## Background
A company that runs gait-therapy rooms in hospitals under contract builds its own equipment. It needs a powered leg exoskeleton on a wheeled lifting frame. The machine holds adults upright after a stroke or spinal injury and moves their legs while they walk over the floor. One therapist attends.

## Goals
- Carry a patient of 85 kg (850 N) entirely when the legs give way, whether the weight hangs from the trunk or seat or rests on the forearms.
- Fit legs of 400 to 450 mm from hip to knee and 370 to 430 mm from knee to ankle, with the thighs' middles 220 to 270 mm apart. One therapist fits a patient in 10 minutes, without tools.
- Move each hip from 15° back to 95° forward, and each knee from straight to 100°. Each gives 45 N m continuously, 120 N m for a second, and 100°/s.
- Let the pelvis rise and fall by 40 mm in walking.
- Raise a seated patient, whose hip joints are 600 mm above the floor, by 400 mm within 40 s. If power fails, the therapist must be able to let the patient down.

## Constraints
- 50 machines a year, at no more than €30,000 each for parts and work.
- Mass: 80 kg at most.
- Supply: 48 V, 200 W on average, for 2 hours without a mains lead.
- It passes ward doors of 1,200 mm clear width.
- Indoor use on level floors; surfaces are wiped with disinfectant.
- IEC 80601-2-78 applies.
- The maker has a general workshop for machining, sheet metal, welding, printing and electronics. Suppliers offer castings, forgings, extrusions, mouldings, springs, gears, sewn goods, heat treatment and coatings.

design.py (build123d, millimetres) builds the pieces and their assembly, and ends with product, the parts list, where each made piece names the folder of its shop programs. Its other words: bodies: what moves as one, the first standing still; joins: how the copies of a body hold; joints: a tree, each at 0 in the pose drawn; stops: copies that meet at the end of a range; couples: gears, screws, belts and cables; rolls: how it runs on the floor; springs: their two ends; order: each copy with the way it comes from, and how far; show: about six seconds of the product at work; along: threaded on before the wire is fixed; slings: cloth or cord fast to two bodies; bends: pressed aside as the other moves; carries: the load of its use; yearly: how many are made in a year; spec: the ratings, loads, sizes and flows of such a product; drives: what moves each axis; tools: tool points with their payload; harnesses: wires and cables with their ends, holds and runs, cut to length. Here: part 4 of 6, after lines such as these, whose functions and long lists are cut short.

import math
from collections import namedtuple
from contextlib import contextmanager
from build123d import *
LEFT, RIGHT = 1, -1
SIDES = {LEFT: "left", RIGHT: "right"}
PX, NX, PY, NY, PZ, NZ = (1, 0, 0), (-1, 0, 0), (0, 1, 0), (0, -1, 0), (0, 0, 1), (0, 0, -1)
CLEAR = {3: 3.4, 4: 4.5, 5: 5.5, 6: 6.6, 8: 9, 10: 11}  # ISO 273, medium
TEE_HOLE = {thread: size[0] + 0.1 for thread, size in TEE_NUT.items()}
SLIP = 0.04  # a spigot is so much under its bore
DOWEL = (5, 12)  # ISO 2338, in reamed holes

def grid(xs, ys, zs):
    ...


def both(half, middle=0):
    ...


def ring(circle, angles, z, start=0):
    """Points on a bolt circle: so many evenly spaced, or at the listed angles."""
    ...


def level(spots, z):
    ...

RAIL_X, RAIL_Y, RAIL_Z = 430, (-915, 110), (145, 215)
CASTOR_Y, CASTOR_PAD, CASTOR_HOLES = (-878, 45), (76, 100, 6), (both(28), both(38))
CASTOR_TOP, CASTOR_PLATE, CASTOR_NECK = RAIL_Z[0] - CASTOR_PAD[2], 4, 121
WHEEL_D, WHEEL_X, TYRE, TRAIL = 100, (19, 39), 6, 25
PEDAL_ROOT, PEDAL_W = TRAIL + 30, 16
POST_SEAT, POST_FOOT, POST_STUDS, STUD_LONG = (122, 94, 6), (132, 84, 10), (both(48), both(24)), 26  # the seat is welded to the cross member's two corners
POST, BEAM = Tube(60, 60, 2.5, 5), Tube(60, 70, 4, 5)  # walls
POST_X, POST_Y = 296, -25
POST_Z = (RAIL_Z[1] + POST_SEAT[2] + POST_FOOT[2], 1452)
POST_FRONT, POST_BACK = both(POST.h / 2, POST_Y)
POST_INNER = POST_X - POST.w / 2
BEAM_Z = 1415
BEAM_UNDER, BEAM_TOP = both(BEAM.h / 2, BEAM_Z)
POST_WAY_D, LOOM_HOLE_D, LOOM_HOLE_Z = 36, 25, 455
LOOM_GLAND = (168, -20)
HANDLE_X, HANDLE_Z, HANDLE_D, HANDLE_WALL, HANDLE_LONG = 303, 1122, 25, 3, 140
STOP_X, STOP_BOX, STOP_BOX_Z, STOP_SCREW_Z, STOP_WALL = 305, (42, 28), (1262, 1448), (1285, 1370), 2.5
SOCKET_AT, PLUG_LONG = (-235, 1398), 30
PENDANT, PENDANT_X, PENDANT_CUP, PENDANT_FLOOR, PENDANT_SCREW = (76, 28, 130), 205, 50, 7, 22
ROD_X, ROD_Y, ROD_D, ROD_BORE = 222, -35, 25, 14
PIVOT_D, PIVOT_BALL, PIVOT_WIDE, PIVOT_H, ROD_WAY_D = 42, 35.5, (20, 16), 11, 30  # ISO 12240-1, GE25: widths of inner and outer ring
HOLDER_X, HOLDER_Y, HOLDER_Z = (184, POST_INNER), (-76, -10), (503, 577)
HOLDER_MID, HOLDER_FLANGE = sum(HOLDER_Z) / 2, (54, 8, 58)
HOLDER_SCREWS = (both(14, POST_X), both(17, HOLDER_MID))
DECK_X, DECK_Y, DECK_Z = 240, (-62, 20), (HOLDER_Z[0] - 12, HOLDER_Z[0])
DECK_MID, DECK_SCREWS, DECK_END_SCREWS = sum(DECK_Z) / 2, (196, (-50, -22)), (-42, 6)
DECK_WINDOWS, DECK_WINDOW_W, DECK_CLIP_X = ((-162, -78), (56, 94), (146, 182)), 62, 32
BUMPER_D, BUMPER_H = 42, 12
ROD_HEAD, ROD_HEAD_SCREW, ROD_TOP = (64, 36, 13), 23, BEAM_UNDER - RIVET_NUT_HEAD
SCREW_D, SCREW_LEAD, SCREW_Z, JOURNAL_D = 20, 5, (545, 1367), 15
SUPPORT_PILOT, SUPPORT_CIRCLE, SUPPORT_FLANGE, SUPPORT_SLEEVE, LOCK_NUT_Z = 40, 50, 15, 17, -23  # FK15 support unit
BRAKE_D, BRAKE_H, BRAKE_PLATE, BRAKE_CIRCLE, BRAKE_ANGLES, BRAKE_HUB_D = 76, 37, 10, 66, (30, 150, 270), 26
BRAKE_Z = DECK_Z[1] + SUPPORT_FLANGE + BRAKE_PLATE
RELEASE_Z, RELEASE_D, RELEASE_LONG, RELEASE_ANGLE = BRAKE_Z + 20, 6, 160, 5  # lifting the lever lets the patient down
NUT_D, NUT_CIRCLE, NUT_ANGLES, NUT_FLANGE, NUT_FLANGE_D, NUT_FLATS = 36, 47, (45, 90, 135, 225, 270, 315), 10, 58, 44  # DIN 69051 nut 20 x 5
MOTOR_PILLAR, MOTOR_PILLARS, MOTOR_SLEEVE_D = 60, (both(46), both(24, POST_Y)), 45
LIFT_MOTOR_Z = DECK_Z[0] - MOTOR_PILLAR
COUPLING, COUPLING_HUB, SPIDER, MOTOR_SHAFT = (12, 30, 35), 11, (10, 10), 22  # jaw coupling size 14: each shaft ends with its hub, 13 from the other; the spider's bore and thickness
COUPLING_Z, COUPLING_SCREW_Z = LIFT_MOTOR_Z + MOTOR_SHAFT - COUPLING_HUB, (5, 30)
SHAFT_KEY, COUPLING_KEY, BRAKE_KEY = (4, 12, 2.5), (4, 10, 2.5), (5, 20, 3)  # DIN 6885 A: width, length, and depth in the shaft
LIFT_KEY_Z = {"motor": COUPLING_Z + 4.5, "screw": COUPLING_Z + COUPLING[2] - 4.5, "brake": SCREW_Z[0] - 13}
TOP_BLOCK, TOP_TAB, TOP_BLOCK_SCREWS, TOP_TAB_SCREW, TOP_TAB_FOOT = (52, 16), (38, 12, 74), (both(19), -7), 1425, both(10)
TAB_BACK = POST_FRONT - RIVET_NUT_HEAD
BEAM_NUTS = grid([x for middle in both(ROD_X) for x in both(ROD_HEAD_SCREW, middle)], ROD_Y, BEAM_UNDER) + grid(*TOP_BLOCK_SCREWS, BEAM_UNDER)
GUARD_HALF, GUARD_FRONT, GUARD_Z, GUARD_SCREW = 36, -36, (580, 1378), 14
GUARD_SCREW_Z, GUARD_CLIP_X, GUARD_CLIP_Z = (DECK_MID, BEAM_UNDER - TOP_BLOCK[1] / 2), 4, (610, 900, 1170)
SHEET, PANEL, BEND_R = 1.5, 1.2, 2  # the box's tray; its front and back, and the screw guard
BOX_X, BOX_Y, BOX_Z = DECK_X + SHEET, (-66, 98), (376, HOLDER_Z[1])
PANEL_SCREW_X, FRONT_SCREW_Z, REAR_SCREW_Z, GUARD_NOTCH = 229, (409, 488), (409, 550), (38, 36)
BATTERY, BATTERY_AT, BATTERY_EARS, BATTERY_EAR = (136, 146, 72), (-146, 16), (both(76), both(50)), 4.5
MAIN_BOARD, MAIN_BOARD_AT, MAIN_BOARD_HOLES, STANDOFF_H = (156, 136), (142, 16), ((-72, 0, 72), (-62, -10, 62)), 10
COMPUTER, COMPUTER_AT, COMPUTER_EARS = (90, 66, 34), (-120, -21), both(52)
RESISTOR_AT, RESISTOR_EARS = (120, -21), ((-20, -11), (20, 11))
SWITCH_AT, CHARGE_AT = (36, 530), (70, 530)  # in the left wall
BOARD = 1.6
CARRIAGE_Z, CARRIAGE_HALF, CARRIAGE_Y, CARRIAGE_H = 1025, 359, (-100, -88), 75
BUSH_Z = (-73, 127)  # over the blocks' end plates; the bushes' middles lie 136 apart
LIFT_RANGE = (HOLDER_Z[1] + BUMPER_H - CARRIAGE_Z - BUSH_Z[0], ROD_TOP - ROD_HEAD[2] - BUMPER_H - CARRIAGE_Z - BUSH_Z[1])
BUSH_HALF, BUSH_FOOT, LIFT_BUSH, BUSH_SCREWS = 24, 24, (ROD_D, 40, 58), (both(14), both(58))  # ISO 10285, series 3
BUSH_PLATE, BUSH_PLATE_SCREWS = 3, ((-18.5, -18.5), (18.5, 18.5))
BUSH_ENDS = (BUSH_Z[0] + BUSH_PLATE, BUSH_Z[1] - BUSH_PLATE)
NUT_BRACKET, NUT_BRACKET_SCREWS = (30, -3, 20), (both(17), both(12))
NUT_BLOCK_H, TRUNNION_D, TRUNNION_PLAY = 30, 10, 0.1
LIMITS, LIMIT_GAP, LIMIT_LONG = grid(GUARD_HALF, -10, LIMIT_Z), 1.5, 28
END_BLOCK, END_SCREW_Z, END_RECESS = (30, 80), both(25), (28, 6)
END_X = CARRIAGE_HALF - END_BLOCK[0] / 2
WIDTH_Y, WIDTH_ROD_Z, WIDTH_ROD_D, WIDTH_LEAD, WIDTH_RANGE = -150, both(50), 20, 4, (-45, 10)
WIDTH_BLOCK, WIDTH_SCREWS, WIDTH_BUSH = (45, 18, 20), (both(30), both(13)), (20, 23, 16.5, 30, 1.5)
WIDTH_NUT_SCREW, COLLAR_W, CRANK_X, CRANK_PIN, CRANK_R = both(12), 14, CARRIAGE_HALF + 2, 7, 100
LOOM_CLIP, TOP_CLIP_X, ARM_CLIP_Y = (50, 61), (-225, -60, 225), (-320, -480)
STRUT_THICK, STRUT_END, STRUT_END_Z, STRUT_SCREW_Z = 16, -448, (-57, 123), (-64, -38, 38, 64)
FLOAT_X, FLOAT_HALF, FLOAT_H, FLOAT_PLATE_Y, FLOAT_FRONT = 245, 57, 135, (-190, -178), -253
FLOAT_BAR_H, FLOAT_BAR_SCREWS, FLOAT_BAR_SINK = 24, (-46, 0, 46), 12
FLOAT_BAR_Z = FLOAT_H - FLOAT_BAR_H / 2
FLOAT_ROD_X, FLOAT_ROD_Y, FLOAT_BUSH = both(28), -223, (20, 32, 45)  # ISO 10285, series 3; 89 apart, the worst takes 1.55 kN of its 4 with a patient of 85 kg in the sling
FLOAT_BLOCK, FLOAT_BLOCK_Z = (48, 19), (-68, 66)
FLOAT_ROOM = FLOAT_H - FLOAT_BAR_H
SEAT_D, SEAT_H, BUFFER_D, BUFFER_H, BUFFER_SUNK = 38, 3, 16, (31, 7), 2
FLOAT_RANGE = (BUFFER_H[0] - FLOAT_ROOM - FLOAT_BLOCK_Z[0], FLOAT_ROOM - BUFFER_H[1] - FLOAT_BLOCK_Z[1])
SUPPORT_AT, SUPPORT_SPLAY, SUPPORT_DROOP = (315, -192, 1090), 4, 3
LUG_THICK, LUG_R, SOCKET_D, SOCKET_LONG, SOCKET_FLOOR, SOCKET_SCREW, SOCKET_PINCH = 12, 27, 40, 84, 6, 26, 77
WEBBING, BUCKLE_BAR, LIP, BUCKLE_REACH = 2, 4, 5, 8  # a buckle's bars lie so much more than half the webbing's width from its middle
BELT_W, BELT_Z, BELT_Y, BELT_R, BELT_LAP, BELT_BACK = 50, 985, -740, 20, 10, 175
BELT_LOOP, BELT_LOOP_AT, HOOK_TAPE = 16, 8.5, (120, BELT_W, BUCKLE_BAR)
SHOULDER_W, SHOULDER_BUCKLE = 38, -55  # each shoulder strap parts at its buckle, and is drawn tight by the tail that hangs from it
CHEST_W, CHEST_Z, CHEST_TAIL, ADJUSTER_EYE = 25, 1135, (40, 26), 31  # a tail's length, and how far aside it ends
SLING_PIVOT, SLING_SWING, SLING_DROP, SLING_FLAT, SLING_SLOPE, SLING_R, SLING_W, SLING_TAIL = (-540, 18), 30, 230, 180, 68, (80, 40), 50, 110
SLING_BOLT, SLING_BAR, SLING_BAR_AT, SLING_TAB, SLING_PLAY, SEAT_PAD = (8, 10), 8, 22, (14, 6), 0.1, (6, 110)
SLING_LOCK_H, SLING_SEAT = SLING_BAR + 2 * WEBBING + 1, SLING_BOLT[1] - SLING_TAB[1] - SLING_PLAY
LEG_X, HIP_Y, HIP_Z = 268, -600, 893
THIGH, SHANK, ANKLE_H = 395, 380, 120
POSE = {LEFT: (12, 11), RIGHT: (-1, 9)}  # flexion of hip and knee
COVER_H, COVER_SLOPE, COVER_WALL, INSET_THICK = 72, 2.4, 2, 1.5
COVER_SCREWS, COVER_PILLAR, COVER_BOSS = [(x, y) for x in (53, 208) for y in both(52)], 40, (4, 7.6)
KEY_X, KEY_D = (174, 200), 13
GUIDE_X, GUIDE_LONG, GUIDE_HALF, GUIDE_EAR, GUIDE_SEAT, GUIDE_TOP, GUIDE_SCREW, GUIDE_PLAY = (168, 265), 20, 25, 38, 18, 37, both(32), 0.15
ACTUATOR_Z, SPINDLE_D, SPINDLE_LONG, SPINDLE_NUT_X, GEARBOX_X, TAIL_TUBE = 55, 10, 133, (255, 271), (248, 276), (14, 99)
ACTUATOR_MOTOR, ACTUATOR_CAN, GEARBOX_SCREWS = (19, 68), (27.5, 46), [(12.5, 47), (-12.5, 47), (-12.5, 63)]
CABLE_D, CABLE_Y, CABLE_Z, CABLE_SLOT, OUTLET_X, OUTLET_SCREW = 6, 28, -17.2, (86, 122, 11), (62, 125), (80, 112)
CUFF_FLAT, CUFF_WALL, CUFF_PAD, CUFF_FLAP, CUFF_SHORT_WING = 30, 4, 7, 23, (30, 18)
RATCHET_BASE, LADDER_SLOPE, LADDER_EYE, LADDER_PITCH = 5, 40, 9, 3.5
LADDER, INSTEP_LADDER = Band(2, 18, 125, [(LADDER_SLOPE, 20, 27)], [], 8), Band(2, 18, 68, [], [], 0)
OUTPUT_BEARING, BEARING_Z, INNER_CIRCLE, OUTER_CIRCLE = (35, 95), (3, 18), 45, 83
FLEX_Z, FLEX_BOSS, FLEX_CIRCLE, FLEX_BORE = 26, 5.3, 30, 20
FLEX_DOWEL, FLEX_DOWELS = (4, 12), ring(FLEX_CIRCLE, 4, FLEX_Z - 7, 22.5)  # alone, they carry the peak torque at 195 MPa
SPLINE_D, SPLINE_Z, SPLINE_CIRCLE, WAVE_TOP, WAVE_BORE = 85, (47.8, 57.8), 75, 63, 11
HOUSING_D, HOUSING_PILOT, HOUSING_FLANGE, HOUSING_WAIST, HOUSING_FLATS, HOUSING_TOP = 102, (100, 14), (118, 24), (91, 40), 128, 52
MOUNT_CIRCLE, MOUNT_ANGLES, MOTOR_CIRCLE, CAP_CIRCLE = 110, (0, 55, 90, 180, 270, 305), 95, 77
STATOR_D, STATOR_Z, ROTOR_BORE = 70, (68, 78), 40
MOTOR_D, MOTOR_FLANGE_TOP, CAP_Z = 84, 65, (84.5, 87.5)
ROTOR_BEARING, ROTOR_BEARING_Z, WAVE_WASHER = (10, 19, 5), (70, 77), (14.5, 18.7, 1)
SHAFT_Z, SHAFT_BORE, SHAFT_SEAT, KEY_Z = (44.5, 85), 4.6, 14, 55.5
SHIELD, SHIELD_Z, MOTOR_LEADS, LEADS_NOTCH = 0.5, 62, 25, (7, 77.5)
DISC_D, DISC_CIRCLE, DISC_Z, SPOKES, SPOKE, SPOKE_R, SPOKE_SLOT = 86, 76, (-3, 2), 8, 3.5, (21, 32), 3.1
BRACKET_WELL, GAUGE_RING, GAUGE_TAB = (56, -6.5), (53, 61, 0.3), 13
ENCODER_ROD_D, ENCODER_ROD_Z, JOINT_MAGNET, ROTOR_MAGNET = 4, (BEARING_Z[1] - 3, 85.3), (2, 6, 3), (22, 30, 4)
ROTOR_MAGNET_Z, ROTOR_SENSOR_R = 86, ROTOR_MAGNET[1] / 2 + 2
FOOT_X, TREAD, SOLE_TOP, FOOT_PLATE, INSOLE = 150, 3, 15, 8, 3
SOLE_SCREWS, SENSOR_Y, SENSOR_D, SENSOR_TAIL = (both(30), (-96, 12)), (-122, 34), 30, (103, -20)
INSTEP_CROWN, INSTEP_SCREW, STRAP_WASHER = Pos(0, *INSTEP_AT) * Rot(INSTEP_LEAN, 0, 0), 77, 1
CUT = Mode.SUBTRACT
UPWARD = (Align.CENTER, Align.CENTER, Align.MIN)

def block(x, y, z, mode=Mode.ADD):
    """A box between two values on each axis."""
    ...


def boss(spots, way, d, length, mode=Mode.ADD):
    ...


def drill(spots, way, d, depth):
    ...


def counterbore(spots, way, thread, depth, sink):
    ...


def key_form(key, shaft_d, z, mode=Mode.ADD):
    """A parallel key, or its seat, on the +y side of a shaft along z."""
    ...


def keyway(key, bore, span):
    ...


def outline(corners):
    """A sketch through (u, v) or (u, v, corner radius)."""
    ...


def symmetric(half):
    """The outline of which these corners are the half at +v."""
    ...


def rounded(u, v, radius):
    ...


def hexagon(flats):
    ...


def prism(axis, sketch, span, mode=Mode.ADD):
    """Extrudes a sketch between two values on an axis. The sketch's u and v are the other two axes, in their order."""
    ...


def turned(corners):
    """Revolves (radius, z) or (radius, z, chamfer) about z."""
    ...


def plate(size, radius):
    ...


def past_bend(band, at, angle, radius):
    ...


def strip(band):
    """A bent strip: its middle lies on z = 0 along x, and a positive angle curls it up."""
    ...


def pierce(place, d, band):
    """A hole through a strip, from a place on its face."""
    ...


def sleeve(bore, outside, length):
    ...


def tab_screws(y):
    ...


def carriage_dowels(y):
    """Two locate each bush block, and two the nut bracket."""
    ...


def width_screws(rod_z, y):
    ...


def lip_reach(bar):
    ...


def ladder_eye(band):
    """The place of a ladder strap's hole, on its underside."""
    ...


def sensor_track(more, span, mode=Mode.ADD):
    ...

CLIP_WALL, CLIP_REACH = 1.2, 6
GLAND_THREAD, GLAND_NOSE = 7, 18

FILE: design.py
def ladder_lock(x, bar, webbing):
    """A bar at x, and beyond it the lip."""
    half, lip = webbing / 2 + 1, x + lip_reach(bar)
    boss([(x, -half, WEBBING + bar / 2)], PY, bar, 2 * half)
    block((lip, lip + LIP), both(half), (2 * WEBBING + 0.2, bar + 2 * WEBBING + 1))


def make_buckle(webbing):
    """A strap is sewn to its socket at -x, and another runs through its tongue at +x."""
    half, bar, high = webbing / 2 + 4, webbing / 2 + BUCKLE_REACH, BUCKLE_BAR + 2 * WEBBING + 1
    with BuildPart() as buckle:  # both halves as one
        prism("z", rounded((-bar - 3, bar + lip_reach(BUCKLE_BAR) + LIP), both(half), 2.5), (0, high))
        drill(grid(-3, both(half + 5), 0), PZ, 20, high)
        for side in SIDES:
            block((side * (bar - 5), side * 2 * bar), both(webbing / 2 + 0.5), (0, high), CUT)
        block(both(webbing / 2 - 4, -3), both(half), (2, high - 2), CUT)
        block(both(0.3, webbing / 2 - 2), both(half), (high - 1, high), CUT)
        boss([(-bar, 1 - half, WEBBING + BUCKLE_BAR / 2)], PY, BUCKLE_BAR, 2 * half - 2)
        ladder_lock(bar, BUCKLE_BAR, webbing)
    return buckle.part


def make_sling_lock():
    """Its origin lies on the bolt's axis, and its x runs down the sling."""
    (reach, thick), half, end = SLING_TAB, SLING_W / 2 + 6, SLING_BAR_AT + lip_reach(SLING_BAR) + LIP
    window = SLING_BAR_AT - SLING_BAR / 2 - WEBBING - 1
    with BuildPart() as lock:
        prism("z", symmetric([(-reach, reach - 4, 8), (window - 7, half, 4), (end, half, 4)]), (0, SLING_LOCK_H))
        block((-reach, window - 6), both(half), (0, SLING_LOCK_H - thick), CUT)
        block((window, end), both(SLING_W / 2 + 0.5), (0, SLING_LOCK_H), CUT)
        ladder_lock(SLING_BAR_AT, SLING_BAR, SLING_W)
        drill([(0, 0, 0)], PZ, SLING_BOLT[0] + SLING_PLAY, SLING_LOCK_H)
    return lock.part


def make_belt_loop():
    with BuildPart() as loop:
        with BuildSketch(Plane.XZ) as wire:
            with Locations((BELT_LOOP / 2, 0)):
                Circle(BUCKLE_BAR / 2)
        sweep(wire.sketch, rounded(both(BELT_LOOP / 2), both(BELT_W / 2 + 3.5), 3).wire())
    return loop.part


def make_strap_adjuster():
    """The shoulder webbing weaves through it along y, and the chest strap hangs on its eye at -x."""
    half, tall, (low, high), nip = SHOULDER_W / 2 + 2, CHEST_W / 2 + 0.5, (-1.5, 4), 0.3
    with BuildPart() as adjuster:
        prism("z", rounded(both(half + 3), both(tall), 3), (low, high))
        for side in SIDES:
            block((-ADJUSTER_EYE - 2.5, 2 - half), (side * tall, side * (tall + 3)), (-0.5, high + 0.5))
        boss([(-ADJUSTER_EYE, -tall, BUCKLE_BAR / 2)], PY, BUCKLE_BAR, 2 * tall)
        block(both(half), both(tall - 4), (low, high), CUT)
        block(both(half), both(tall + 3), (low, WEBBING - nip), CUT)
        block(both(half), both(2), (low, nip))
    return adjuster.part


def make_ratchet_buckle():
    """A ladder strap runs through it along x, over its base."""
    top = RATCHET_BASE + LADDER.thick
    with BuildPart() as buckle:
        plate((26, 26, top + 5), 3)
        prism("y", outline([(13, top + 5), (-8, top + 5), (-22, top + 9, 1), (-21, top + 13, 1), (9, top + 10, 4)]), both(11))
        block(both(13), both(LADDER.wide / 2 + 0.3), (RATCHET_BASE, top), CUT)
        block((-6, 3), both(7), (top, top + 14), CUT)
        drill([(0, 0, 0)], PZ, 4, RATCHET_BASE)
    return buckle.part


def make_ladder_strap(band, toothed_bend=False):
    tail, count = -band.flat / 2 + 4, int((band.flat - (8 if band.ahead else 24)) / LADDER_PITCH)
    teeth = [(tail + (k + share) * LADDER_PITCH, deep) for k in range(count) for share, deep in ((0, -0.1), (0.9, 0.7), (0.9, -0.1))]
    with BuildPart() as strap:
        strip(band)
        prism("y", outline([(tail, -1), *teeth, (teeth[-1][0] + 1, -1)]), both(band.wide / 2 - 2), CUT)
        if toothed_bend:
            (angle, radius, _), gap = band.ahead[0], Plane.XZ * outline([(x - tail, deep) for x, deep in teeth[:3]])
            pitch = math.degrees(LADDER_PITCH / (radius + band.thick))
            for k in range(int(angle / pitch)):
                extrude(past_bend(band, Pos(band.flat / 2, 0, 0), (k + 0.5) * pitch, radius) * Pos(-LADDER_PITCH / 2, 0, 0) * gap, band.wide / 2 - 2, both=True, mode=CUT)
        with Locations(ladder_eye(band)):
            Cylinder(LADDER_EYE + 2, band.thick, align=UPWARD)
        pierce(ladder_eye(band), TEE_HOLE[4], band)
    return strap.part


def make_sole_sensor():
    return sleeve(0, SENSOR_D, INSOLE)


def make_sole_sensor_tail():
    with BuildPart() as tail:
        sensor_track(0, both(0.5))
    return tail.part


def make_bearing_outer_ring():
    (low, high), middle = BEARING_Z, sum(BEARING_Z) / 2
    with BuildPart() as part:
        turned([(33.25, low), (OUTPUT_BEARING[1] / 2, low, 0.75), (OUTPUT_BEARING[1] / 2, high, 0.75), (33.25, high), (33.25, middle + 4.2), (37.45, middle), (33.25, middle - 4.2)])
        counterbore(ring(OUTER_CIRCLE, 8, low, 22.5), PZ, 4, high - low, 4.4)
    return part.part


def make_bearing_inner_ring():
    """The crossed rollers are one ridge on this ring."""
    (low, high), middle = BEARING_Z, sum(BEARING_Z) / 2
    with BuildPart() as part:
        turned([(OUTPUT_BEARING[0] / 2, low, 0.75), (32.75, low), (32.75, middle - 4.2), (33.15, middle - 4.2), (37.35, middle), (33.15, middle + 4.2), (32.75, middle + 4.2), (32.75, high), (OUTPUT_BEARING[0] / 2, high, 0.75)])
        drill(ring(INNER_CIRCLE, 8, low, 22.5), PZ, 4, high - low)
    return part.part


def make_circular_spline():
    with BuildPart() as part:
        turned([(31.8, SPLINE_Z[0]), (SPLINE_D / 2, SPLINE_Z[0], 0.8), (SPLINE_D / 2, SPLINE_Z[1], 0.8), (31.8, SPLINE_Z[1])])
        drill(ring(SPLINE_CIRCLE, 12, SPLINE_Z[0]), PZ, CLEAR[4], 10)
    return part.part


def make_flexspline():
    low, (teeth, top) = FLEX_Z, SPLINE_Z
    with BuildPart() as cup:
        turned([(FLEX_BORE / 2, low), (20, low), (20, low + 0.4), (28.5, low + 0.4), (31.1, low + 3), (31.1, teeth - 0.8), (31.5, teeth), (31.5, top),
                (30.4, top), (30.4, low + 3.4), (28.1, low + 1.1), (20, low + 1.1), (20, low + FLEX_BOSS), (FLEX_BORE / 2, low + FLEX_BOSS)])
        drill(ring(FLEX_CIRCLE, 8, low), PZ, CLEAR[4], FLEX_BOSS)
        drill(level(FLEX_DOWELS, low), PZ, FLEX_DOWEL[0], FLEX_BOSS)
    return cup.part


def make_wave_generator():
    low, top = SPLINE_Z[0], SPLINE_Z[1] - 0.3
    with BuildPart() as plug:
        turned([(WAVE_BORE / 2, low), (30.2, low), (30.2, top), (27.8, top), (27.8, top - 3), (24.2, top - 3), (24.2, top), (12.5, top), (12.5, WAVE_TOP), (WAVE_BORE / 2, WAVE_TOP)])
        keyway(SHAFT_KEY, WAVE_BORE, (low, WAVE_TOP))
    return plug.part


def make_stator():
    with BuildPart() as stack:
        turned([(25.5, STATOR_Z[0]), (STATOR_D / 2, STATOR_Z[0]), (STATOR_D / 2, STATOR_Z[1]), (25.5, STATOR_Z[1])])
    return stack.part


def make_winding():
    with BuildPart() as winding:
        turned([(26.8, 0), (33, 0), (33, 5, 1.5), (26.8, 5, 1.5)])
    return winding.part


def make_rotor():
    return sleeve(ROTOR_BORE, 49.8, 14)


def make_rotor_magnet():
    """Its hub stands on the upper bearing's inner ring, and covers the floating outer ring with a gap of 0.3."""
    (bore, outside, thick), shaft, low = ROTOR_MAGNET, (ROTOR_BEARING[0] + 0.05) / 2, ROTOR_MAGNET_Z - ROTOR_BEARING_Z[1] - ROTOR_BEARING[2]
    with BuildPart() as magnet:
        turned([(shaft, 0), (6.4, 0), (6.4, 0.3), (9, 0.3), (9, low), (outside / 2, low), (outside / 2, low + thick), (bore / 2, low + thick),
                (bore / 2, low + thick / 2), (7, low + thick / 2), (7, 3.5), (shaft, 3.5)])
    return magnet.part


def make_torque_gauge():
    with BuildPart() as foil:
        add(sleeve(*GAUGE_RING))
        block((-GAUGE_RING[0] / 2 - 1, -GAUGE_TAB), both(3), (0, GAUGE_RING[2]))
    return foil.part


def make_key(key):
    with BuildPart() as part:
        key_form(key, 0, 0)
    return part.part


def make_cover_pillar():
    with BuildPart() as pillar:
        prism("z", hexagon(5.5), (0, COVER_PILLAR))
        boss([(0, 0, 0)], NZ, 3, 6)
        drill([(0, 0, COVER_PILLAR)], NZ, 3, 8)
    return pillar.part


def make_shaft_clip():
    with BuildPart() as clip:
        Cylinder(9.25, 1.1, align=UPWARD)
        Hole(4.5)
        block((0, 10), both(3.8), (0, 1.1), CUT)
    return clip.part


def make_o_ring():
    with BuildPart() as part:
        Torus((SPLINE_D + 1.5) / 2, 0.75)
    return part.part


def make_actuator_case():
    (face, end), (tube, long), (y, z), reach = GEARBOX_X, TAIL_TUBE, ACTUATOR_MOTOR, ACTUATOR_CAN[0] / 2 + 1
    with BuildPart() as case:  # with its gears, and the nut that turns between two thrust bearings, as one
        prism("x", outline([(-20, ACTUATOR_Z - 13, 4), (18, ACTUATOR_Z - 13, 6), (y + reach, z - 8, 12), (y + reach, z + reach, 14), (-20, z + reach, 14)]), GEARBOX_X)
        prism("y", outline([(end, z), (end, z + reach), (end - 6, z + reach)]), both(GUIDE_EAR), CUT)
        boss([(face, y, z)], NX, *ACTUATOR_CAN)
        boss([(face, 0, ACTUATOR_Z)], NX, tube - SLIP, long)
        drill([(end, 0, ACTUATOR_Z)], NX, SPINDLE_D + 0.1, end - face)
        for x, way, deep in zip(SPINDLE_NUT_X, (NX, PX), (SPINDLE_NUT_X[0] - face + long - 2, end - face)):
            drill([(x, 0, ACTUATOR_Z)], way, SPINDLE_D + 1.5, deep)
        drill([(face, *spot) for spot in GEARBOX_SCREWS], PX, 4, 10)
    return case.part


def make_actuator_rod():
    with BuildPart() as rod:
        boss([(0, 0, 0)], NX, SPINDLE_D, SPINDLE_LONG)
        drill([(0, 0, 0)], NX, 6, 14)
    return rod.part


def make_keypad():
    roof = COVER_WALL
    with BuildPart() as keypad:
        prism("z", rounded((KEY_X[0] - 11, KEY_X[1] + 11), both(11), 3), (-roof - 5, -roof))
        boss(grid(KEY_X, 0, -roof), PZ, KEY_D, roof + 0.5)
    return keypad.part


# ---- Putting it together: every copy with its place, its body and its step

PLACES, BODIES, JOINS, BENCHES, HOLDS = {}, {"frame": []}, [], [[]], {}
JOINTS, STOPS, COUPLES, DRIVES, SPRINGS, WHEELS, TOOLS = [], [], [], [], [], [], []
FLOOR = Location()


def point(frame, at):
    return [round(v, 3) for v in (frame * Pos(*at)).position]


def direction(frame, way):
    return [round(v, 6) for v in (frame * Pos(*way)).position - frame.position]


def facing(at, way, across=None):
    return Plane(origin=at, x_dir=across, z_dir=way).location


def copy(piece, body, place):
    PLACES.setdefault(piece, []).append(place)
    name = f"{piece}-{len(PLACES[piece])}"
    BODIES.setdefault(body, []).append(name)
    return name


def step(names, frame, way, travel):
    BENCHES[-1].append({"put": names, "from": direction(frame, way), "travel": travel} if BENCHES[-1] else {"put": names})
    return names


def put(piece, body, frame, place=FLOOR, way=PZ, travel=60):
    return step([copy(piece, body, frame * place)], frame, way, travel)[0]


def put_all(piece, body, frame, spots, way, travel=30):
    """Like pieces whose z axes point the way that they come from."""
    return step([copy(piece, body, frame * facing(p, way)) for p in spots], frame, way, travel)


def screws(kind, body, frame, spots, way, sunk=10):
    return put_all(kind, body, frame, spots, way, float(kind.split("x")[-1]) + sunk)


def thread_in(piece, body, place):
    name = copy(piece, body, place)
    BENCHES[-1].append({"put": [name], "in_place": "threaded"})
    return name


def join(names, other, how):
    JOINS.extend([name, other, how] for name in ([names] if isinstance(names, str) else names))
    return names


@contextmanager
def aside(name, frame, way, travel):
    BENCHES.append([])
    yield
    steps = BENCHES.pop()
    first = not BENCHES[-1]
    BENCHES[-1] += [{"group": name, "steps": steps}, {"put": ["@" + name]} if first else {"put": ["@" + name], "from": direction(frame, way), "travel": travel}]


def joint(name, kind, on, moves, frame, at, axis, span=None, **more):
    JOINTS.append({"name": name, "type": kind, "on": on, "moves": moves, "at": point(frame, at), "axis": direction(frame, axis), **({"range": list(span)} if span else {}), **more})


def stop(name, at, one, other):
    STOPS.append({"joint": name, "at": at, "between": [one, other]})


def clip(name, body, frame, at, way, along, cable=CABLE_D, screw="Button screw M4x8"):
    place = facing(at, way, along)
    held = put(f"Cable clip {cable}", body, frame, place, way, 20)
    screws(screw, body, frame * place, [(0, 0, 2 * CLIP_WALL)], PZ)
    HOLDS[name] = {"by": held, "at": point(frame * place, (0, cable / 2 + CLIP_REACH, cable / 2 + CLIP_WALL)), "along": direction(frame * place, PX)}


def gland(name, piece, body, frame, at, way):
    held = put_all(piece, body, frame, [at], way, 15)[0]
    HOLDS[name] = {"by": held, "at": point(frame * facing(at, way), (0, 0, (GLAND_NOSE - GLAND_THREAD) / 2)), "along": direction(frame, way)}


def lead_bush(name, body, frame, at, way, seat):
    HOLDS[name] = {"by": join(put_all("Lead bush", body, frame, [at], way, 6), seat, "glue")[0], "at": point(frame, at), "along": direction(frame, way)}


def close_strap(body, ratchet, eye, thick, ladder=("Ladder strap", LADDER)):
    """A ladder strap goes through a ratchet, and is bolted through its eye to fabric of this thickness."""
    piece, band = ladder
    step([copy(piece, body, eye * ladder_eye(band).inverse())], ratchet, PX, band.flat)
    put_all("Tee nut M4", body, eye, [(0, 0, -thick)], NZ, 10)
    put_all("Strap washer", body, eye, [(0, 0, band.thick)], PZ, 10)
    screws(f"Button screw M4x{10 if thick == CUFF_PAD else 6}", body, eye, [(0, 0, band.thick + STRAP_WASHER)], PZ)


def fit_ratchet(body, at, thick, soft):
    put("Ratchet buckle", body, at, travel=20)
    if soft:
        put_all("Strap washer", body, at, [(0, 0, -thick)], NZ, 10)
    grip = thick + STRAP_WASHER * soft
    screws(f"Button screw M4x{grip + RATCHET_BASE - 1}", body, at, [(0, 0, -grip)], NZ)  # its tip stays 1 under the ladder strap


def turned_for(side):
    """Turns a left piece over for the right side."""
    return Rot(0, 0 if side == LEFT else 180, 0)


CARRIAGE = Pos(0, 0, CARRIAGE_Z)
FLOATS = {side: CARRIAGE * Pos(side * FLOAT_X, 0, 0) for side in SIDES}
SUPPORTS = {side: Pos(side * SUPPORT_AT[0], *SUPPORT_AT[1:]) * Rot(0, 0, side * SUPPORT_SPLAY - 90) * Rot(0, SUPPORT_DROOP, 0) for side in SIDES}
HIPS = {side: facing((side * LEG_X, HIP_Y, HIP_Z), (side, 0, 0), NZ) for side in SIDES}
THIGHS = {side: HIPS[side] * Rot(0, 0, -side * POSE[side][0]) for side in SIDES}
KNEES = {side: THIGHS[side] * Pos(THIGH, 0, 0) for side in SIDES}
SHANKS = {side: KNEES[side] * Rot(0, 0, side * POSE[side][1]) for side in SIDES}
ANKLE_POSE = {side: POSE[side][1] - POSE[side][0] for side in SIDES}  # toes up, so that the soles are level
ANKLES = {side: SHANKS[side] * Pos(SHANK, 0, 0) * Rot(0, 0, -side * ANKLE_POSE[side]) for side in SIDES}
NAMED = {}  # copies that joints and looms refer to


def build_base():
    cross = put("Cross member", "frame", Pos(0, POST_Y, RAIL_Z[0]))
    rails = {}
    for side in SIDES:
        rails[side] = join(put("Side rail", "frame", Pos(side * RAIL_X, 0, RAIL_Z[0]), way=(side, 0, 0)), cross, "weld")  # MIG fillets, as all steel joins
        at = Pos(side * POST_X, POST_Y, RAIL_Z[1])
        with aside(f"{SIDES[side]} post seat", at, PZ, 60):
            seat = join(put("Post seat", "frame", at), cross, "weld")
            join(put_all("Post stud", "frame", at, grid(*POST_STUDS, STUD_LONG), PZ), seat, "weld")  # screwed in, and plug-welded from below
        for y in CASTOR_Y:
            join(put("Castor pad", "frame", Pos(side * RAIL_X, y, CASTOR_TOP), way=NZ), rails[side], "weld")
    for side, hand in SIDES.items():
        join(put("Rail cap", "frame", Pos(side * RAIL_X, RAIL_Y[0], RAIL_Z[0]), way=NY), rails[side], "glue")
        join(put(f"Corner cover {hand}", "frame", Pos(side * RAIL_X, POST_Y, RAIL_Z[0]), travel=90), rails[side], "glue")
        for y, end in zip(CASTOR_Y, ("front", "rear")):
            at, name = Pos(side * RAIL_X, y, 0), f"{hand} {end}"
            fork, wheel, axle = f"{name} fork", f"{name} wheels", (0, TRAIL, WHEEL_D / 2)
            tyres = [copy("Castor tyre", wheel, at * facing(axle, way)) for way in (PX, NX)]
            pedals = [copy(piece, fork, at * Pos(x, 0, 0)) for piece, x in zip(("Castor brake pedal", "Castor release pedal"), both(PEDAL_W / 2)) if end == "front"]
            step([copy("Castor plate", "frame", at), copy("Castor fork", fork, at), copy("Castor wheels", wheel, at * facing(axle, PX)), *tyres, *pedals], at, NZ, 30)
            screws("Cap screw M6x10", "frame", at, grid(*CASTOR_HOLES, CASTOR_TOP - CASTOR_PLATE), NZ)
            joint(f"{name} swivel", "hinge", "frame", fork, at, (0, 0, CASTOR_NECK), PZ)
            joint(f"{name} wheel", "hinge", fork, wheel, at, axle, PX)
            WHEELS.append([f"{name} wheel", *tyres])


def build_portal():
    posts = {}
    with aside("portal", FLOOR, PZ, 60):
        beam = put("Top beam", "frame", Pos(0, POST_Y, BEAM_Z))
        for side, hand in SIDES.items():
            at = Pos(side * POST_X, POST_Y, 0)
            posts[side] = join(put(f"Post {hand}", "frame", at, way=(side, 0, 0)), beam, "weld")
            join(put("Post foot", "frame", at, Pos(0, 0, POST_Z[0] - POST_FOOT[2]), NZ), posts[side], "weld")
            NAMED[side, "handle"] = join(put("Handle tube", "frame", facing((side * HANDLE_X, POST_BACK, HANDLE_Z), PY)), posts[side], "weld")
    for spots, way in ((BEAM_NUTS, NZ), (tab_screws(POST_FRONT)[:1], NY)):
        join(put_all("Rivet nut", "frame", FLOOR, spots, way), beam, "crimp")
    for side in SIDES:
        at = Pos(side * POST_X, POST_Y, 0)
        join(put_all("Rivet nut", "frame", FLOOR, grid([side * x for x in HOLDER_SCREWS[0]], POST_FRONT, HOLDER_SCREWS[1]), NY), posts[side], "crimp")
        put_all("Dome nut", "frame", at, grid(*POST_STUDS, POST_Z[0]), PZ)
        join(put("Handle grip", "frame", facing((side * HANDLE_X, POST_BACK, HANDLE_Z), PY), travel=HANDLE_LONG), NAMED[side, "handle"], "glue")
    join(put("Post grommet", "frame", FLOOR, facing((POST_INNER, POST_Y, LOOM_HOLE_Z), PX), NX, 15), posts[LEFT], "snap")
    gland("beam", "Cable gland M16", "frame", FLOOR, (*LOOM_GLAND, BEAM_UNDER), NZ)


def close_portal():
    x, z = SOCKET_AT  # the socket is soldered first; it goes down the open post, and its nut holds it from outside
    BENCHES[-1].append({"put": [copy("Pendant socket", "frame", facing((x, POST_FRONT + BEAM.wall, z), NY))], "path": [[0, 25, 0], [0, 0, BEAM_Z - z], [-POST_X - x, 0, 0], [0, 0, 60]]})
    for piece in ("Pendant socket nut", "Pendant plug"):
        put_all(piece, "frame", FLOOR, [(x, POST_FRONT, z)], NY)
    for side, hand in SIDES.items():
        join(put("Post plug", "frame", Pos(side * POST_X, POST_Y, POST_Z[1])), f"Post {hand}-1", "press")  # its oversize ribs grip; drawn plain
        at, deep = Pos(side * STOP_X, POST_BACK, BEAM_Z), STOP_BOX[1]
        with aside(f"{SIDES[side]} stop", at, PY, 40):
            put("Stop housing", "frame", at)
            put_all("Stop button", "frame", at, [(0, deep, 0)], PY, 40)
            put_all("Stop button nut", "frame", at, [(0, deep - STOP_WALL, 0)], NY, 40)
        screws("Button screw M4x8", "frame", at, grid(0, 4, [z - BEAM_Z for z in STOP_SCREW_Z]), PY)
    at = Pos(PENDANT_X, POST_Y, BEAM_TOP)
    holder = put("Pendant holder", "frame", at)
    screws("Button screw M4x8", "frame", at, grid(both(PENDANT_SCREW), 0, 4), PZ)
    join(put("Pendant", "frame", at, Pos(0, 0, PENDANT_FLOOR)), holder, "rests")


def build_slider(side):
    hand, at = SIDES[side], FLOATS[side]
    slider, floating, front = f"{hand} slider", f"{hand} float", FLOAT_PLATE_Y[0]
    put("Float plate", slider, at)
    with aside(f"{hand} arm root", at, NY, 30):
        lug = put(f"Arm lug {hand}", slider, at, Pos(0, front - LUG_THICK / 2, 0))
        join(put("Arm socket", slider, SUPPORTS[side], Rot(0, 90, 0), PX, 30), lug, "weld")  # TIG
    for z, seat, kind in zip(WIDTH_ROD_Z, (front, front - LUG_THICK + 3.5), ("Button screw M6x20", "Button screw M6x30")):
        with aside(f"{hand} width block {z}", at, PY, 30):
            held = put("Width block", slider, at, Pos(0, WIDTH_Y, z))
            for end in SIDES:
                NAMED[side, "width bush", z, end] = join(put_all("Width bush", slider, at, [(end * WIDTH_BLOCK[0], WIDTH_Y, z)], (end, 0, 0)), held, "press")[0]
        screws(kind, slider, at, width_screws(z, seat), NY)
    NAMED[side, "nut"] = put("Width nut", slider, at, Pos(0, WIDTH_Y, 0), PY)
    screws("Button screw M6x20", slider, at, grid(WIDTH_NUT_SCREW, front, 0), NY)
    middle = at * Pos(0, FLOAT_ROD_Y, 0)
    with aside(f"{hand} float unit", at, NY, 40):
        held = put("Float block", floating, middle)
        for end, z in zip((-1, 1), FLOAT_BLOCK_Z):
            join(put_all("Float bush", floating, middle, grid(FLOAT_ROD_X, 0, z - end * FLOAT_BUSH[2]), (0, 0, end), 55), held, "glue")  # retaining compound
        for end in SIDES:
            screws("Button screw M6x8", floating, middle, [(end * FLOAT_BLOCK[0], 0, sum(FLOAT_BLOCK_Z) / 2)], (end, 0, 0))
        put_all("Float rod", slider, middle, grid(FLOAT_ROD_X, 0, -FLOAT_H), PZ, 2 * FLOAT_H)
        under, foot = FLOAT_BLOCK_Z[0] - SEAT_H, SEAT_H - FLOAT_ROOM
        join(put_all("Spring seat", floating, middle, grid(FLOAT_ROD_X, 0, FLOAT_BLOCK_Z[0]), NZ, 100), held, "rests")  # the springs press them on, over the bushes
        for name, x in zip(put_all("Float spring", slider, middle, grid(FLOAT_ROD_X, 0, under), NZ, 100), FLOAT_ROD_X):
            SPRINGS.append({"copy": name, "from": [floating, point(middle, (x, 0, under))], "to": [slider, point(middle, (x, 0, foot))]})
        put_all("Spring seat", slider, middle, grid(FLOAT_ROD_X, 0, foot), NZ, 40)
        for end, travel, buffer in zip((-1, 1), FLOAT_RANGE, ("Float buffer", "Float top buffer")):
            half = middle * turned_for(-end)
            with aside(f"{hand} float bar {end}", half, NZ, 70):
                bar = put("Float bar", slider, half, Pos(0, 0, -FLOAT_BAR_Z))
                stop(f"{hand} float", travel, held, join(put(buffer, slider, half, Pos(0, 0, -FLOAT_ROOM - BUFFER_SUNK)), bar, "glue"))
            screws("Set screw M5x12", slider, half, grid(FLOAT_ROD_X, -FLOAT_BUSH[0] / 2 - 12, -FLOAT_BAR_Z), NY)
    screws("Cap screw M6x60", slider, at, grid(FLOAT_BAR_SCREWS, FLOAT_FRONT + FLOAT_BAR_SINK, both(FLOAT_BAR_Z)), NY)


def stop_collar(side, x):
    at = CARRIAGE * facing((side * x, WIDTH_Y, WIDTH_ROD_Z[0]), (side, 0, 0), NZ)
    collar = put("Stop collar", "carriage", at, travel=240)
    screws("Set screw M6x8", "carriage", at, [(WIDTH_ROD_D / 2 + 8, 0, COLLAR_W / 2)], PX)
    return collar

def build_carriage():
    at, (front, back), inner = CARRIAGE, CARRIAGE_Y, CARRIAGE_HALF - END_BLOCK[0]
    held = put("Carriage plate", "carriage", at)
    join(put_all("Dowel", "carriage", at, carriage_dowels(back - DOWEL[1] / 2), PY), held, "press")
    put("Back strut", "carriage", at, way=NY)
    screws("Cap screw M8x30", "carriage", at, grid(0, back, STRUT_SCREW_Z), PY)
    put("Nut bracket", "carriage", at, Pos(0, POST_Y, 0), PY)
    screws("Cap screw M6x25", "carriage", at, grid(NUT_BRACKET_SCREWS[0], front, NUT_BRACKET_SCREWS[1]), NY)
    for side, hand in SIDES.items():
        rod = at * Pos(side * ROD_X, ROD_Y, 0)
        with aside(f"{hand} bush block", at, PY, 40):
            put("Bush block", "carriage", rod)
            for end, face, outside in zip((-1, 1), BUSH_ENDS, BUSH_Z):
                put_all("Lift bush", "carriage", rod, [(0, 0, face - end * LIFT_BUSH[2])], (0, 0, end), 70)
                NAMED[side, "bush plate", end] = put("Bush plate", "carriage", rod, Pos(0, 0, min(face, outside)), (0, 0, end))
                screws("Button screw M4x8", "carriage", rod, level(BUSH_PLATE_SCREWS, outside), (0, 0, end))
        screws("Cap screw M8x25", "carriage", at, grid([side * ROD_X + x for x in BUSH_SCREWS[0]], front, BUSH_SCREWS[1]), NY)
    put_all("Width rod", "carriage", at, grid(END_RECESS[1] - CARRIAGE_HALF, WIDTH_Y, WIDTH_ROD_Z), PX, 400)
    screw = put("Width screw", "width screw", at, facing((0, WIDTH_Y, 0), PX, NZ), PX, 400)
    turns = [travel * 360 / WIDTH_LEAD for travel in WIDTH_RANGE]
    joint("width crank", "hinge", "carriage", "width screw", at, (0, WIDTH_Y, 0), NX, turns)  # 1.4 N m turns it empty and 5 with a patient, 50 N at the handle; a lead angle of 5 degrees keeps it set
    for side, hand in SIDES.items():
        out, reach, low = (side, 0, 0), WIDTH_BLOCK[0] + WIDTH_BUSH[4], WIDTH_ROD_Z[0]
        near = stop_collar(side, FLOAT_X + WIDTH_RANGE[0] - reach - COLLAR_W)
        with aside(f"{hand} slider", at, out, 200):
            build_slider(side)
        stop(f"{hand} width", WIDTH_RANGE[0], NAMED[side, "width bush", low, -side], near)
        stop(f"{hand} width", WIDTH_RANGE[1], NAMED[side, "width bush", low, side], stop_collar(side, FLOAT_X + WIDTH_RANGE[1] + reach))
        with aside(f"{hand} end block", at, out, 70):
            held = put("End block", "carriage", at, Pos(side * END_X, WIDTH_Y, 0) * turned_for(side))
            join(put_all("Small bush", "carriage", at, [(side * inner, WIDTH_Y, 0)], (-side, 0, 0)), held, "press")
        screws("Cap screw M8x70", "carriage", at, grid(side * END_X, front - END_BLOCK[1] + 21, END_SCREW_Z), NY)
        screws("Set screw M8x16", "carriage", at, grid(side * END_X, WIDTH_Y - WIDTH_ROD_D / 2 - 16, WIDTH_ROD_Z), NY)
        joint(f"{hand} width", "slide", "carriage", f"{hand} slider", FLOATS[side], (0, WIDTH_Y, 0), out, WIDTH_RANGE)
        joint(f"{hand} float", "slide", f"{hand} slider", f"{hand} float", FLOATS[side], (0, FLOAT_ROD_Y, 0), PZ, FLOAT_RANGE, after={"lift": -2 * FLOAT_RANGE[0]})
        COUPLES.append({"follows": f"{hand} width", "drive": "width crank", "ratio": WIDTH_LEAD / 360, "between": [NAMED[side, "nut"], screw], "unit": True, "left": side == RIGHT})
    crank = at * facing((CRANK_X, WIDTH_Y, 0), PX, NZ)
    put("Width crank", "width screw", crank, travel=30)
    join(put_all("Crank pin", "width screw", crank, [(8, 0, CRANK_PIN)], NX), screw, "press")
    clip("carriage", "carriage", at, (LOOM_CLIP[0], back, LOOM_CLIP[1]), PY, PZ, 8)
    for x in TOP_CLIP_X:
        clip(("top", x), "carriage", at, (x, sum(CARRIAGE_Y) / 2, CARRIAGE_H), PZ, NX)


def build_box():
    tray, floor = put("Box tray", "frame", FLOOR), BOX_Z[0] + SHEET
    for y, heights, way in ((BOX_Y[0] + SHEET, FRONT_SCREW_Z, PY), (BOX_Y[1] - SHEET, REAR_SCREW_Z, NY)):
        join(put_all("Clinch nut", "frame", FLOOR, grid(both(PANEL_SCREW_X), y, heights), way, 10), tray, "press")
    battery, board = Pos(*BATTERY_AT, floor), Pos(*MAIN_BOARD_AT, BOX_Z[0] + STANDOFF_H)
    join(put_all("Clinch nut", "frame", battery, grid(*BATTERY_EARS, -SHEET), NZ, 10), tray, "press")
    join(put_all("Clinch standoff", "frame", board, grid(*MAIN_BOARD_HOLES, -STANDOFF_H), PZ, 10), tray, "press")
    put("Battery", "frame", battery, travel=220)
    screws("Button screw M4x8", "frame", battery, grid(*BATTERY_EARS, BATTERY_EAR), PZ)
    put("Main board", "frame", board, travel=220)
    screws("Button screw M3x8", "frame", board, grid(*MAIN_BOARD_HOLES, BOARD), PZ)
    join(put_all("Box grommet", "frame", FLOOR, [(DECK_X, POST_Y, LOOM_HOLE_Z)], PX), tray, "snap")
    for piece, at in (("Main switch", SWITCH_AT), ("Charging socket", CHARGE_AT)):
        put_all(piece, "frame", FLOOR, [(BOX_X, *at)], PX)
        put_all(f"{piece} nut", "frame", FLOOR, [(DECK_X, *at)], NX)


def build_rod_holder(side):
    at = Pos(side * ROD_X, ROD_Y, 0)
    with aside(f"{SIDES[side]} rod holder", at, PZ, 60):
        holder = put(f"Rod holder {SIDES[side]}", "frame", at, Pos(0, 0, HOLDER_MID))
        outer, _ = step([copy(f"Rod pivot {part} ring", "frame", at * Pos(0, 0, HOLDER_Z[0] + PIVOT_H)) for part in ("outer", "inner")], at, NZ, 30)
        join(outer, holder, "press")
    return holder


def build_lift():
    axis, (under, top), rods = Pos(0, POST_Y, 0), DECK_Z, grid(both(ROD_X), ROD_Y, 0)[::-1]
    with aside("lift", FLOOR, NY, 220):
        put("Deck", "frame", Pos(0, 0, DECK_MID))
        holders = {side: build_rod_holder(side) for side in SIDES}
        screws("Cap screw M8x25", "frame", FLOOR, grid(both(DECK_SCREWS[0]), DECK_SCREWS[1], under), NZ)
        put_all("Guide rod", "frame", FLOOR, level(rods, top), PZ, 90)
        low = put_all("Bumper", "frame", FLOOR, level(rods, HOLDER_Z[1]), PZ, 820)
        step([copy("Screw support housing", "frame", axis * Pos(0, 0, top)), copy("Screw support sleeve", "lift screw", axis * Pos(0, 0, top))], axis, PZ, 40)
        put("Brake plate", "frame", axis, Pos(0, 0, top + SUPPORT_FLANGE))
        screws("Cap screw M5x30", "frame", axis, ring(SUPPORT_CIRCLE, 4, BRAKE_Z - 5.5, 45), PZ)
        step([copy(piece, body, axis * Pos(0, 0, z)) for piece, body, z in (("Lift brake", "frame", BRAKE_Z), ("Brake hub", "lift screw", top + SUPPORT_SLEEVE), ("Brake lever", "brake lever", RELEASE_Z))], axis, PZ, 40)
        screws("Cap screw M4x45", "frame", axis, ring(BRAKE_CIRCLE, BRAKE_ANGLES, BRAKE_Z + BRAKE_H), PZ)
        with aside("carriage", FLOOR, PZ, 600):
            build_carriage()
            middle = axis * Pos(0, 0, CARRIAGE_Z)
            seat = middle * Pos(0, 0, -NUT_BLOCK_H / 2)
            with aside("ball screw", axis, PY, 70):
                put("Nut block", "carriage", middle)
                screw, nut = step([copy("Ball screw", "lift screw", axis), copy("Ball nut", "carriage", seat)], axis, NZ, 450)
                screws("Cap screw M6x20", "carriage", seat, ring(NUT_CIRCLE, NUT_ANGLES, -NUT_FLANGE), NZ)
                for side in SIDES:
                    put_all("Nut shoe", "carriage", middle, [(side * NUT_FLATS / 2, 0, 0)], (side, 0, 0))
            put("Brake key", "lift screw", axis, Pos(0, JOURNAL_D / 2, LIFT_KEY_Z["brake"]), PY, 10)
        head = ROD_TOP - ROD_HEAD[2]
        high = put_all("Bumper", "frame", FLOOR, level(rods, head - BUMPER_H), PZ, 40)
        heads = [put("Rod head", "frame", Pos(x, y, head)) for x, y, _ in rods]
        for bumper, seat in zip(low + high, [*holders.values(), *heads]):
            join(bumper, seat, "glue")
        with aside("top bearing", FLOOR, PZ, 30):
            put("Top bearing block", "frame", axis, Pos(0, 0, BEAM_UNDER))
            _, inner = step([copy(f"Top bearing {part} ring", body, axis * Pos(0, 0, SCREW_Z[1])) for part, body in (("outer", "frame"), ("inner", "lift screw"))], axis, PZ, 30)
        join(inner, screw, "press")
        put("Coupling key", "lift screw", axis, Pos(0, COUPLING[0] / 2, LIFT_KEY_Z["screw"]), PY, 10)
        driving = axis * Rot(0, 0, 90)  # the motor's jaws stand between the screw's
        hubs = (driving * Pos(0, 0, COUPLING_Z), axis * Pos(0, 0, COUPLING_Z + COUPLING[2]) * Rot(0, 180, 0))
        step([*[copy("Lift coupling", "lift screw", hub) for hub in hubs], copy("Coupling spider", "lift screw", axis * Pos(0, 0, COUPLING_Z + COUPLING[2] / 2))], axis, NZ, 60)
        put("Motor sleeve", "frame", axis, Pos(0, 0, LIFT_MOTOR_Z), NZ)
        put_all("Motor pillar", "frame", FLOOR, grid(*MOTOR_PILLARS, under), NZ)
        screws("Cap screw M5x25", "frame", FLOOR, grid(*MOTOR_PILLARS, top), PZ)
        with aside("lift motor", axis, NZ, 40):
            motor = step([copy(piece, body, at * Pos(0, 0, LIFT_MOTOR_Z)) for piece, body, at in (("Lift motor", "frame", axis), ("Lift motor shaft", "lift screw", driving))], axis, NZ, 40)
            put("Coupling key", "lift screw", driving, Pos(0, COUPLING[0] / 2, LIFT_KEY_Z["motor"]), PY, 10)
        for hub in hubs:
            screws("Set screw M4x8", "lift screw", hub, [(0, -COUPLING[0] / 2 - 8, COUPLING_SCREW_Z[0])], NY)
        screws("Cap screw M5x16", "frame", FLOOR, grid(*MOTOR_PILLARS, LIFT_MOTOR_Z - 6), NZ)
        put("Computer", "frame", Pos(*COMPUTER_AT, top))
        screws("Button screw M4x8", "frame", Pos(*COMPUTER_AT, top), grid(COMPUTER_EARS, 0, 2), PZ)
        put("Brake resistor", "frame", Pos(*RESISTOR_AT, top))
        screws("Button screw M3x8", "frame", Pos(*RESISTOR_AT, top), level(RESISTOR_EARS, 2), PZ)
        clip("deck", "frame", FLOOR, (DECK_CLIP_X, DECK_Y[1], DECK_MID), PY, PX, 8)
        with aside("box", FLOOR, NZ, 220):
            build_box()
        for side in SIDES:
            screws("Button screw M5x12", "frame", FLOOR, grid(side * BOX_X, DECK_END_SCREWS, DECK_MID), (side, 0, 0))
    for side in SIDES:
        join(put_all("Dowel", "frame", FLOOR, [(side * POST_X, POST_FRONT + 4, HOLDER_MID)], NY), holders[side], "press")
        screws("Cap screw M5x16", "frame", FLOOR, grid([side * x for x in HOLDER_SCREWS[0]], POST_FRONT - 4, HOLDER_SCREWS[1]), NY)
        screws("Cap screw M5x20", "frame", FLOOR, grid(both(ROD_HEAD_SCREW, side * ROD_X), ROD_Y, head + 6), NZ)
        screws("Set screw M6x8", "frame", FLOOR, [(side * ROD_X, ROD_Y + ROD_D / 2 + 8, head + ROD_HEAD[2] / 2)], PY)
    screws("Cap screw M5x20", "frame", FLOOR, grid(*TOP_BLOCK_SCREWS, BEAM_UNDER - TOP_BLOCK[1] + 8), NZ)
    put("Bearing tab", "frame", Pos(0, TAB_BACK, 0), way=NY)
    upper, *lower = tab_screws(TAB_BACK - TOP_TAB[1])
    screws("Button screw M5x25", "frame", FLOOR, [upper], NY)
    screws("Button screw M5x20", "frame", FLOOR, lower, NY)
    web = DECK_Y[1] + PANEL
    with aside("guard", FLOOR, PY, 130):
        guard = put("Screw guard", "frame", FLOOR)
        join(put_all("Clinch nut", "frame", FLOOR, grid(GUARD_CLIP_X, DECK_Y[1], GUARD_CLIP_Z), NY, 10), guard, "press")
        put_all("Limit switch", "frame", FLOOR, LIMITS, PX)
        put_all("Limit switch nut", "frame", Pos(-PANEL, 0, 0), LIMITS, NX)
        for z in GUARD_CLIP_Z:
            clip(("guard", z), "frame", FLOOR, (GUARD_CLIP_X, web, z), PY, PZ, 4, "Button screw M4x6")
    screws("Button screw M4x8", "frame", FLOOR, grid(both(GUARD_SCREW), web, GUARD_SCREW_Z), PY)
    joint("lift", "slide", "frame", "carriage", axis, (0, 0, CARRIAGE_Z), PZ, LIFT_RANGE)
    joint("lift screw", "hinge", "frame", "lift screw", axis, (0, 0, top), PZ)
    for at, end, bumpers in zip(LIFT_RANGE, (-1, 1), (low, high)):
        stop("lift", at, NAMED[LEFT, "bush plate", end], bumpers[0])
    COUPLES.append({"follows": "lift screw", "drive": "lift", "ratio": -360 / SCREW_LEAD, "between": [screw, nut], "unit": True})
    DRIVES.append({"joint": "lift", "by": motor, "rated": 3000, "peak": 4500, "speed": 15, "brake": True})  # 2.7 N m on a lead of 5 at 90%; its current is measured and limited
    joint("brake release", "hinge", "frame", "brake lever", axis, (0, 0, RELEASE_Z), PX, (0, RELEASE_ANGLE), holds_by="hand")
    for angle in (0, RELEASE_ANGLE):
        stop("brake release", angle, "Brake lever-1", "Box back-1")


def rotor_bearing(at, body, rotor, shaft):
    """It is pressed on by its inner ring."""
    outer, inner = step([copy("Rotor bearing outer ring", body, at), copy("Rotor bearing inner ring", rotor, at)], at, PZ, 20)
    join(inner, shaft, "press")
    return outer


def build_drive(at, body, fixed, above, rotor):
    """The stator and housing belong to the link; the flexspline holds on to the body above it."""
    step([copy("Output bearing outer ring", body, at), copy("Output bearing inner ring", above, fixed)], at, PZ, 30)
    output = put("Output hub", above, fixed)
    join(put_all("Flexspline dowel", above, fixed, FLEX_DOWELS, PZ), output, "press")
    screws("Cap screw M4x10", above, fixed, ring(INNER_CIRCLE, 8, FLEX_Z - 5.2, 22.5), PZ)
    put("Gear housing", body, at)
    screws("Cap screw M4x20", body, at, ring(OUTER_CIRCLE, 8, BEARING_Z[0] + 4.4, 22.5), NZ)
    with aside(f"{body} torque sensor", fixed, NZ, 60):
        disc = put("Spring disc", above, fixed)
        NAMED[body, "gauge"] = join(put("Torque gauge", above, fixed, Pos(0, 0, DISC_Z[0] + 1 - GAUGE_RING[2]), NZ), disc, "glue")
    screws("Cap screw M4x12", above, fixed, ring(INNER_CIRCLE, 8, DISC_Z[0] + 1, 22.5), NZ)
    flexspline, _ = step([copy("Flexspline", above, fixed), copy("Circular spline", body, at)], at, PZ, 40)
    put("Clamp ring", above, fixed, Pos(0, 0, FLEX_Z + FLEX_BOSS))
    screws("Cap screw M4x16", above, fixed, ring(FLEX_CIRCLE, 8, FLEX_Z + FLEX_BOSS + 2), PZ)
    screws("Cap screw M4x16", body, at, ring(SPLINE_CIRCLE, 12, SPLINE_Z[1]), PZ)
    put("Housing seal", body, at, Pos(0, 0, HOUSING_TOP - 0.6))
    rod = join(put("Encoder rod", above, fixed), output, "glue")
    with aside(f"{body} motor", at, PZ, 60):
        housing = put("Motor housing", body, at)
        join(put("Grease shield", body, at, Pos(0, 0, SHIELD_Z), NZ), housing, "glue")
        stator, NAMED[body, "winding"], _ = step([copy("Stator", body, at), *[copy("Winding", body, at * facing((0, 0, z), way)) for z, way in zip(STATOR_Z[::-1], (PZ, NZ))]], at, PZ, 40)
        join(stator, housing, "glue")
        with aside(f"{body} rotor and cap", at, PZ, 60):
            shaft, (low, high) = put("Rotor shaft", rotor, at), ROTOR_BEARING_Z
            hub = join(put("Rotor hub", rotor, at), shaft, "press")
            magnets = join(put("Rotor", rotor, at, Pos(0, 0, STATOR_Z[0] - 2)), hub, "glue")
            locating = rotor_bearing(at * Pos(0, 0, low), body, rotor, shaft)
            put("Bearing spacer", rotor, at, Pos(0, 0, low + ROTOR_BEARING[2]))
            join(put("Motor cap", body, at), locating, "glue")
            put("Wave washer", body, at, Pos(0, 0, high - WAVE_WASHER[2]))  # it preloads the floating bearing; drawn as a ring of its fitted height
            rotor_bearing(at * Pos(0, 0, high), body, rotor, shaft)
            join(put("Rotor encoder magnet", rotor, at, Pos(0, 0, ROTOR_BEARING_Z[1] + ROTOR_BEARING[2])), shaft, "glue")
        screws("Button screw M3x8", body, at, ring(CAP_CIRCLE, 4, CAP_Z[1], 45), PZ)
        BENCHES[-1].append({"put": [copy("Shaft key", rotor, at * Pos(0, WAVE_BORE / 2, KEY_Z))], "path": [direction(at, (0, 6, 0)), direction(at, (0, 0, -30))]})
        wave = put("Wave generator", rotor, at, way=NZ)
        put("Shaft clip", rotor, at, Pos(0, 0, SPLINE_Z[0] - 1.1), NX, 20)
    screws("Cap screw M3x20", body, at, ring(MOTOR_CIRCLE, 4, MOTOR_FLANGE_TOP), PZ)
    join(put("Joint encoder magnet", above, fixed, Pos(0, 0, ENCODER_ROD_Z[1])), rod, "glue")
    return [stator, magnets], [wave, flexspline]
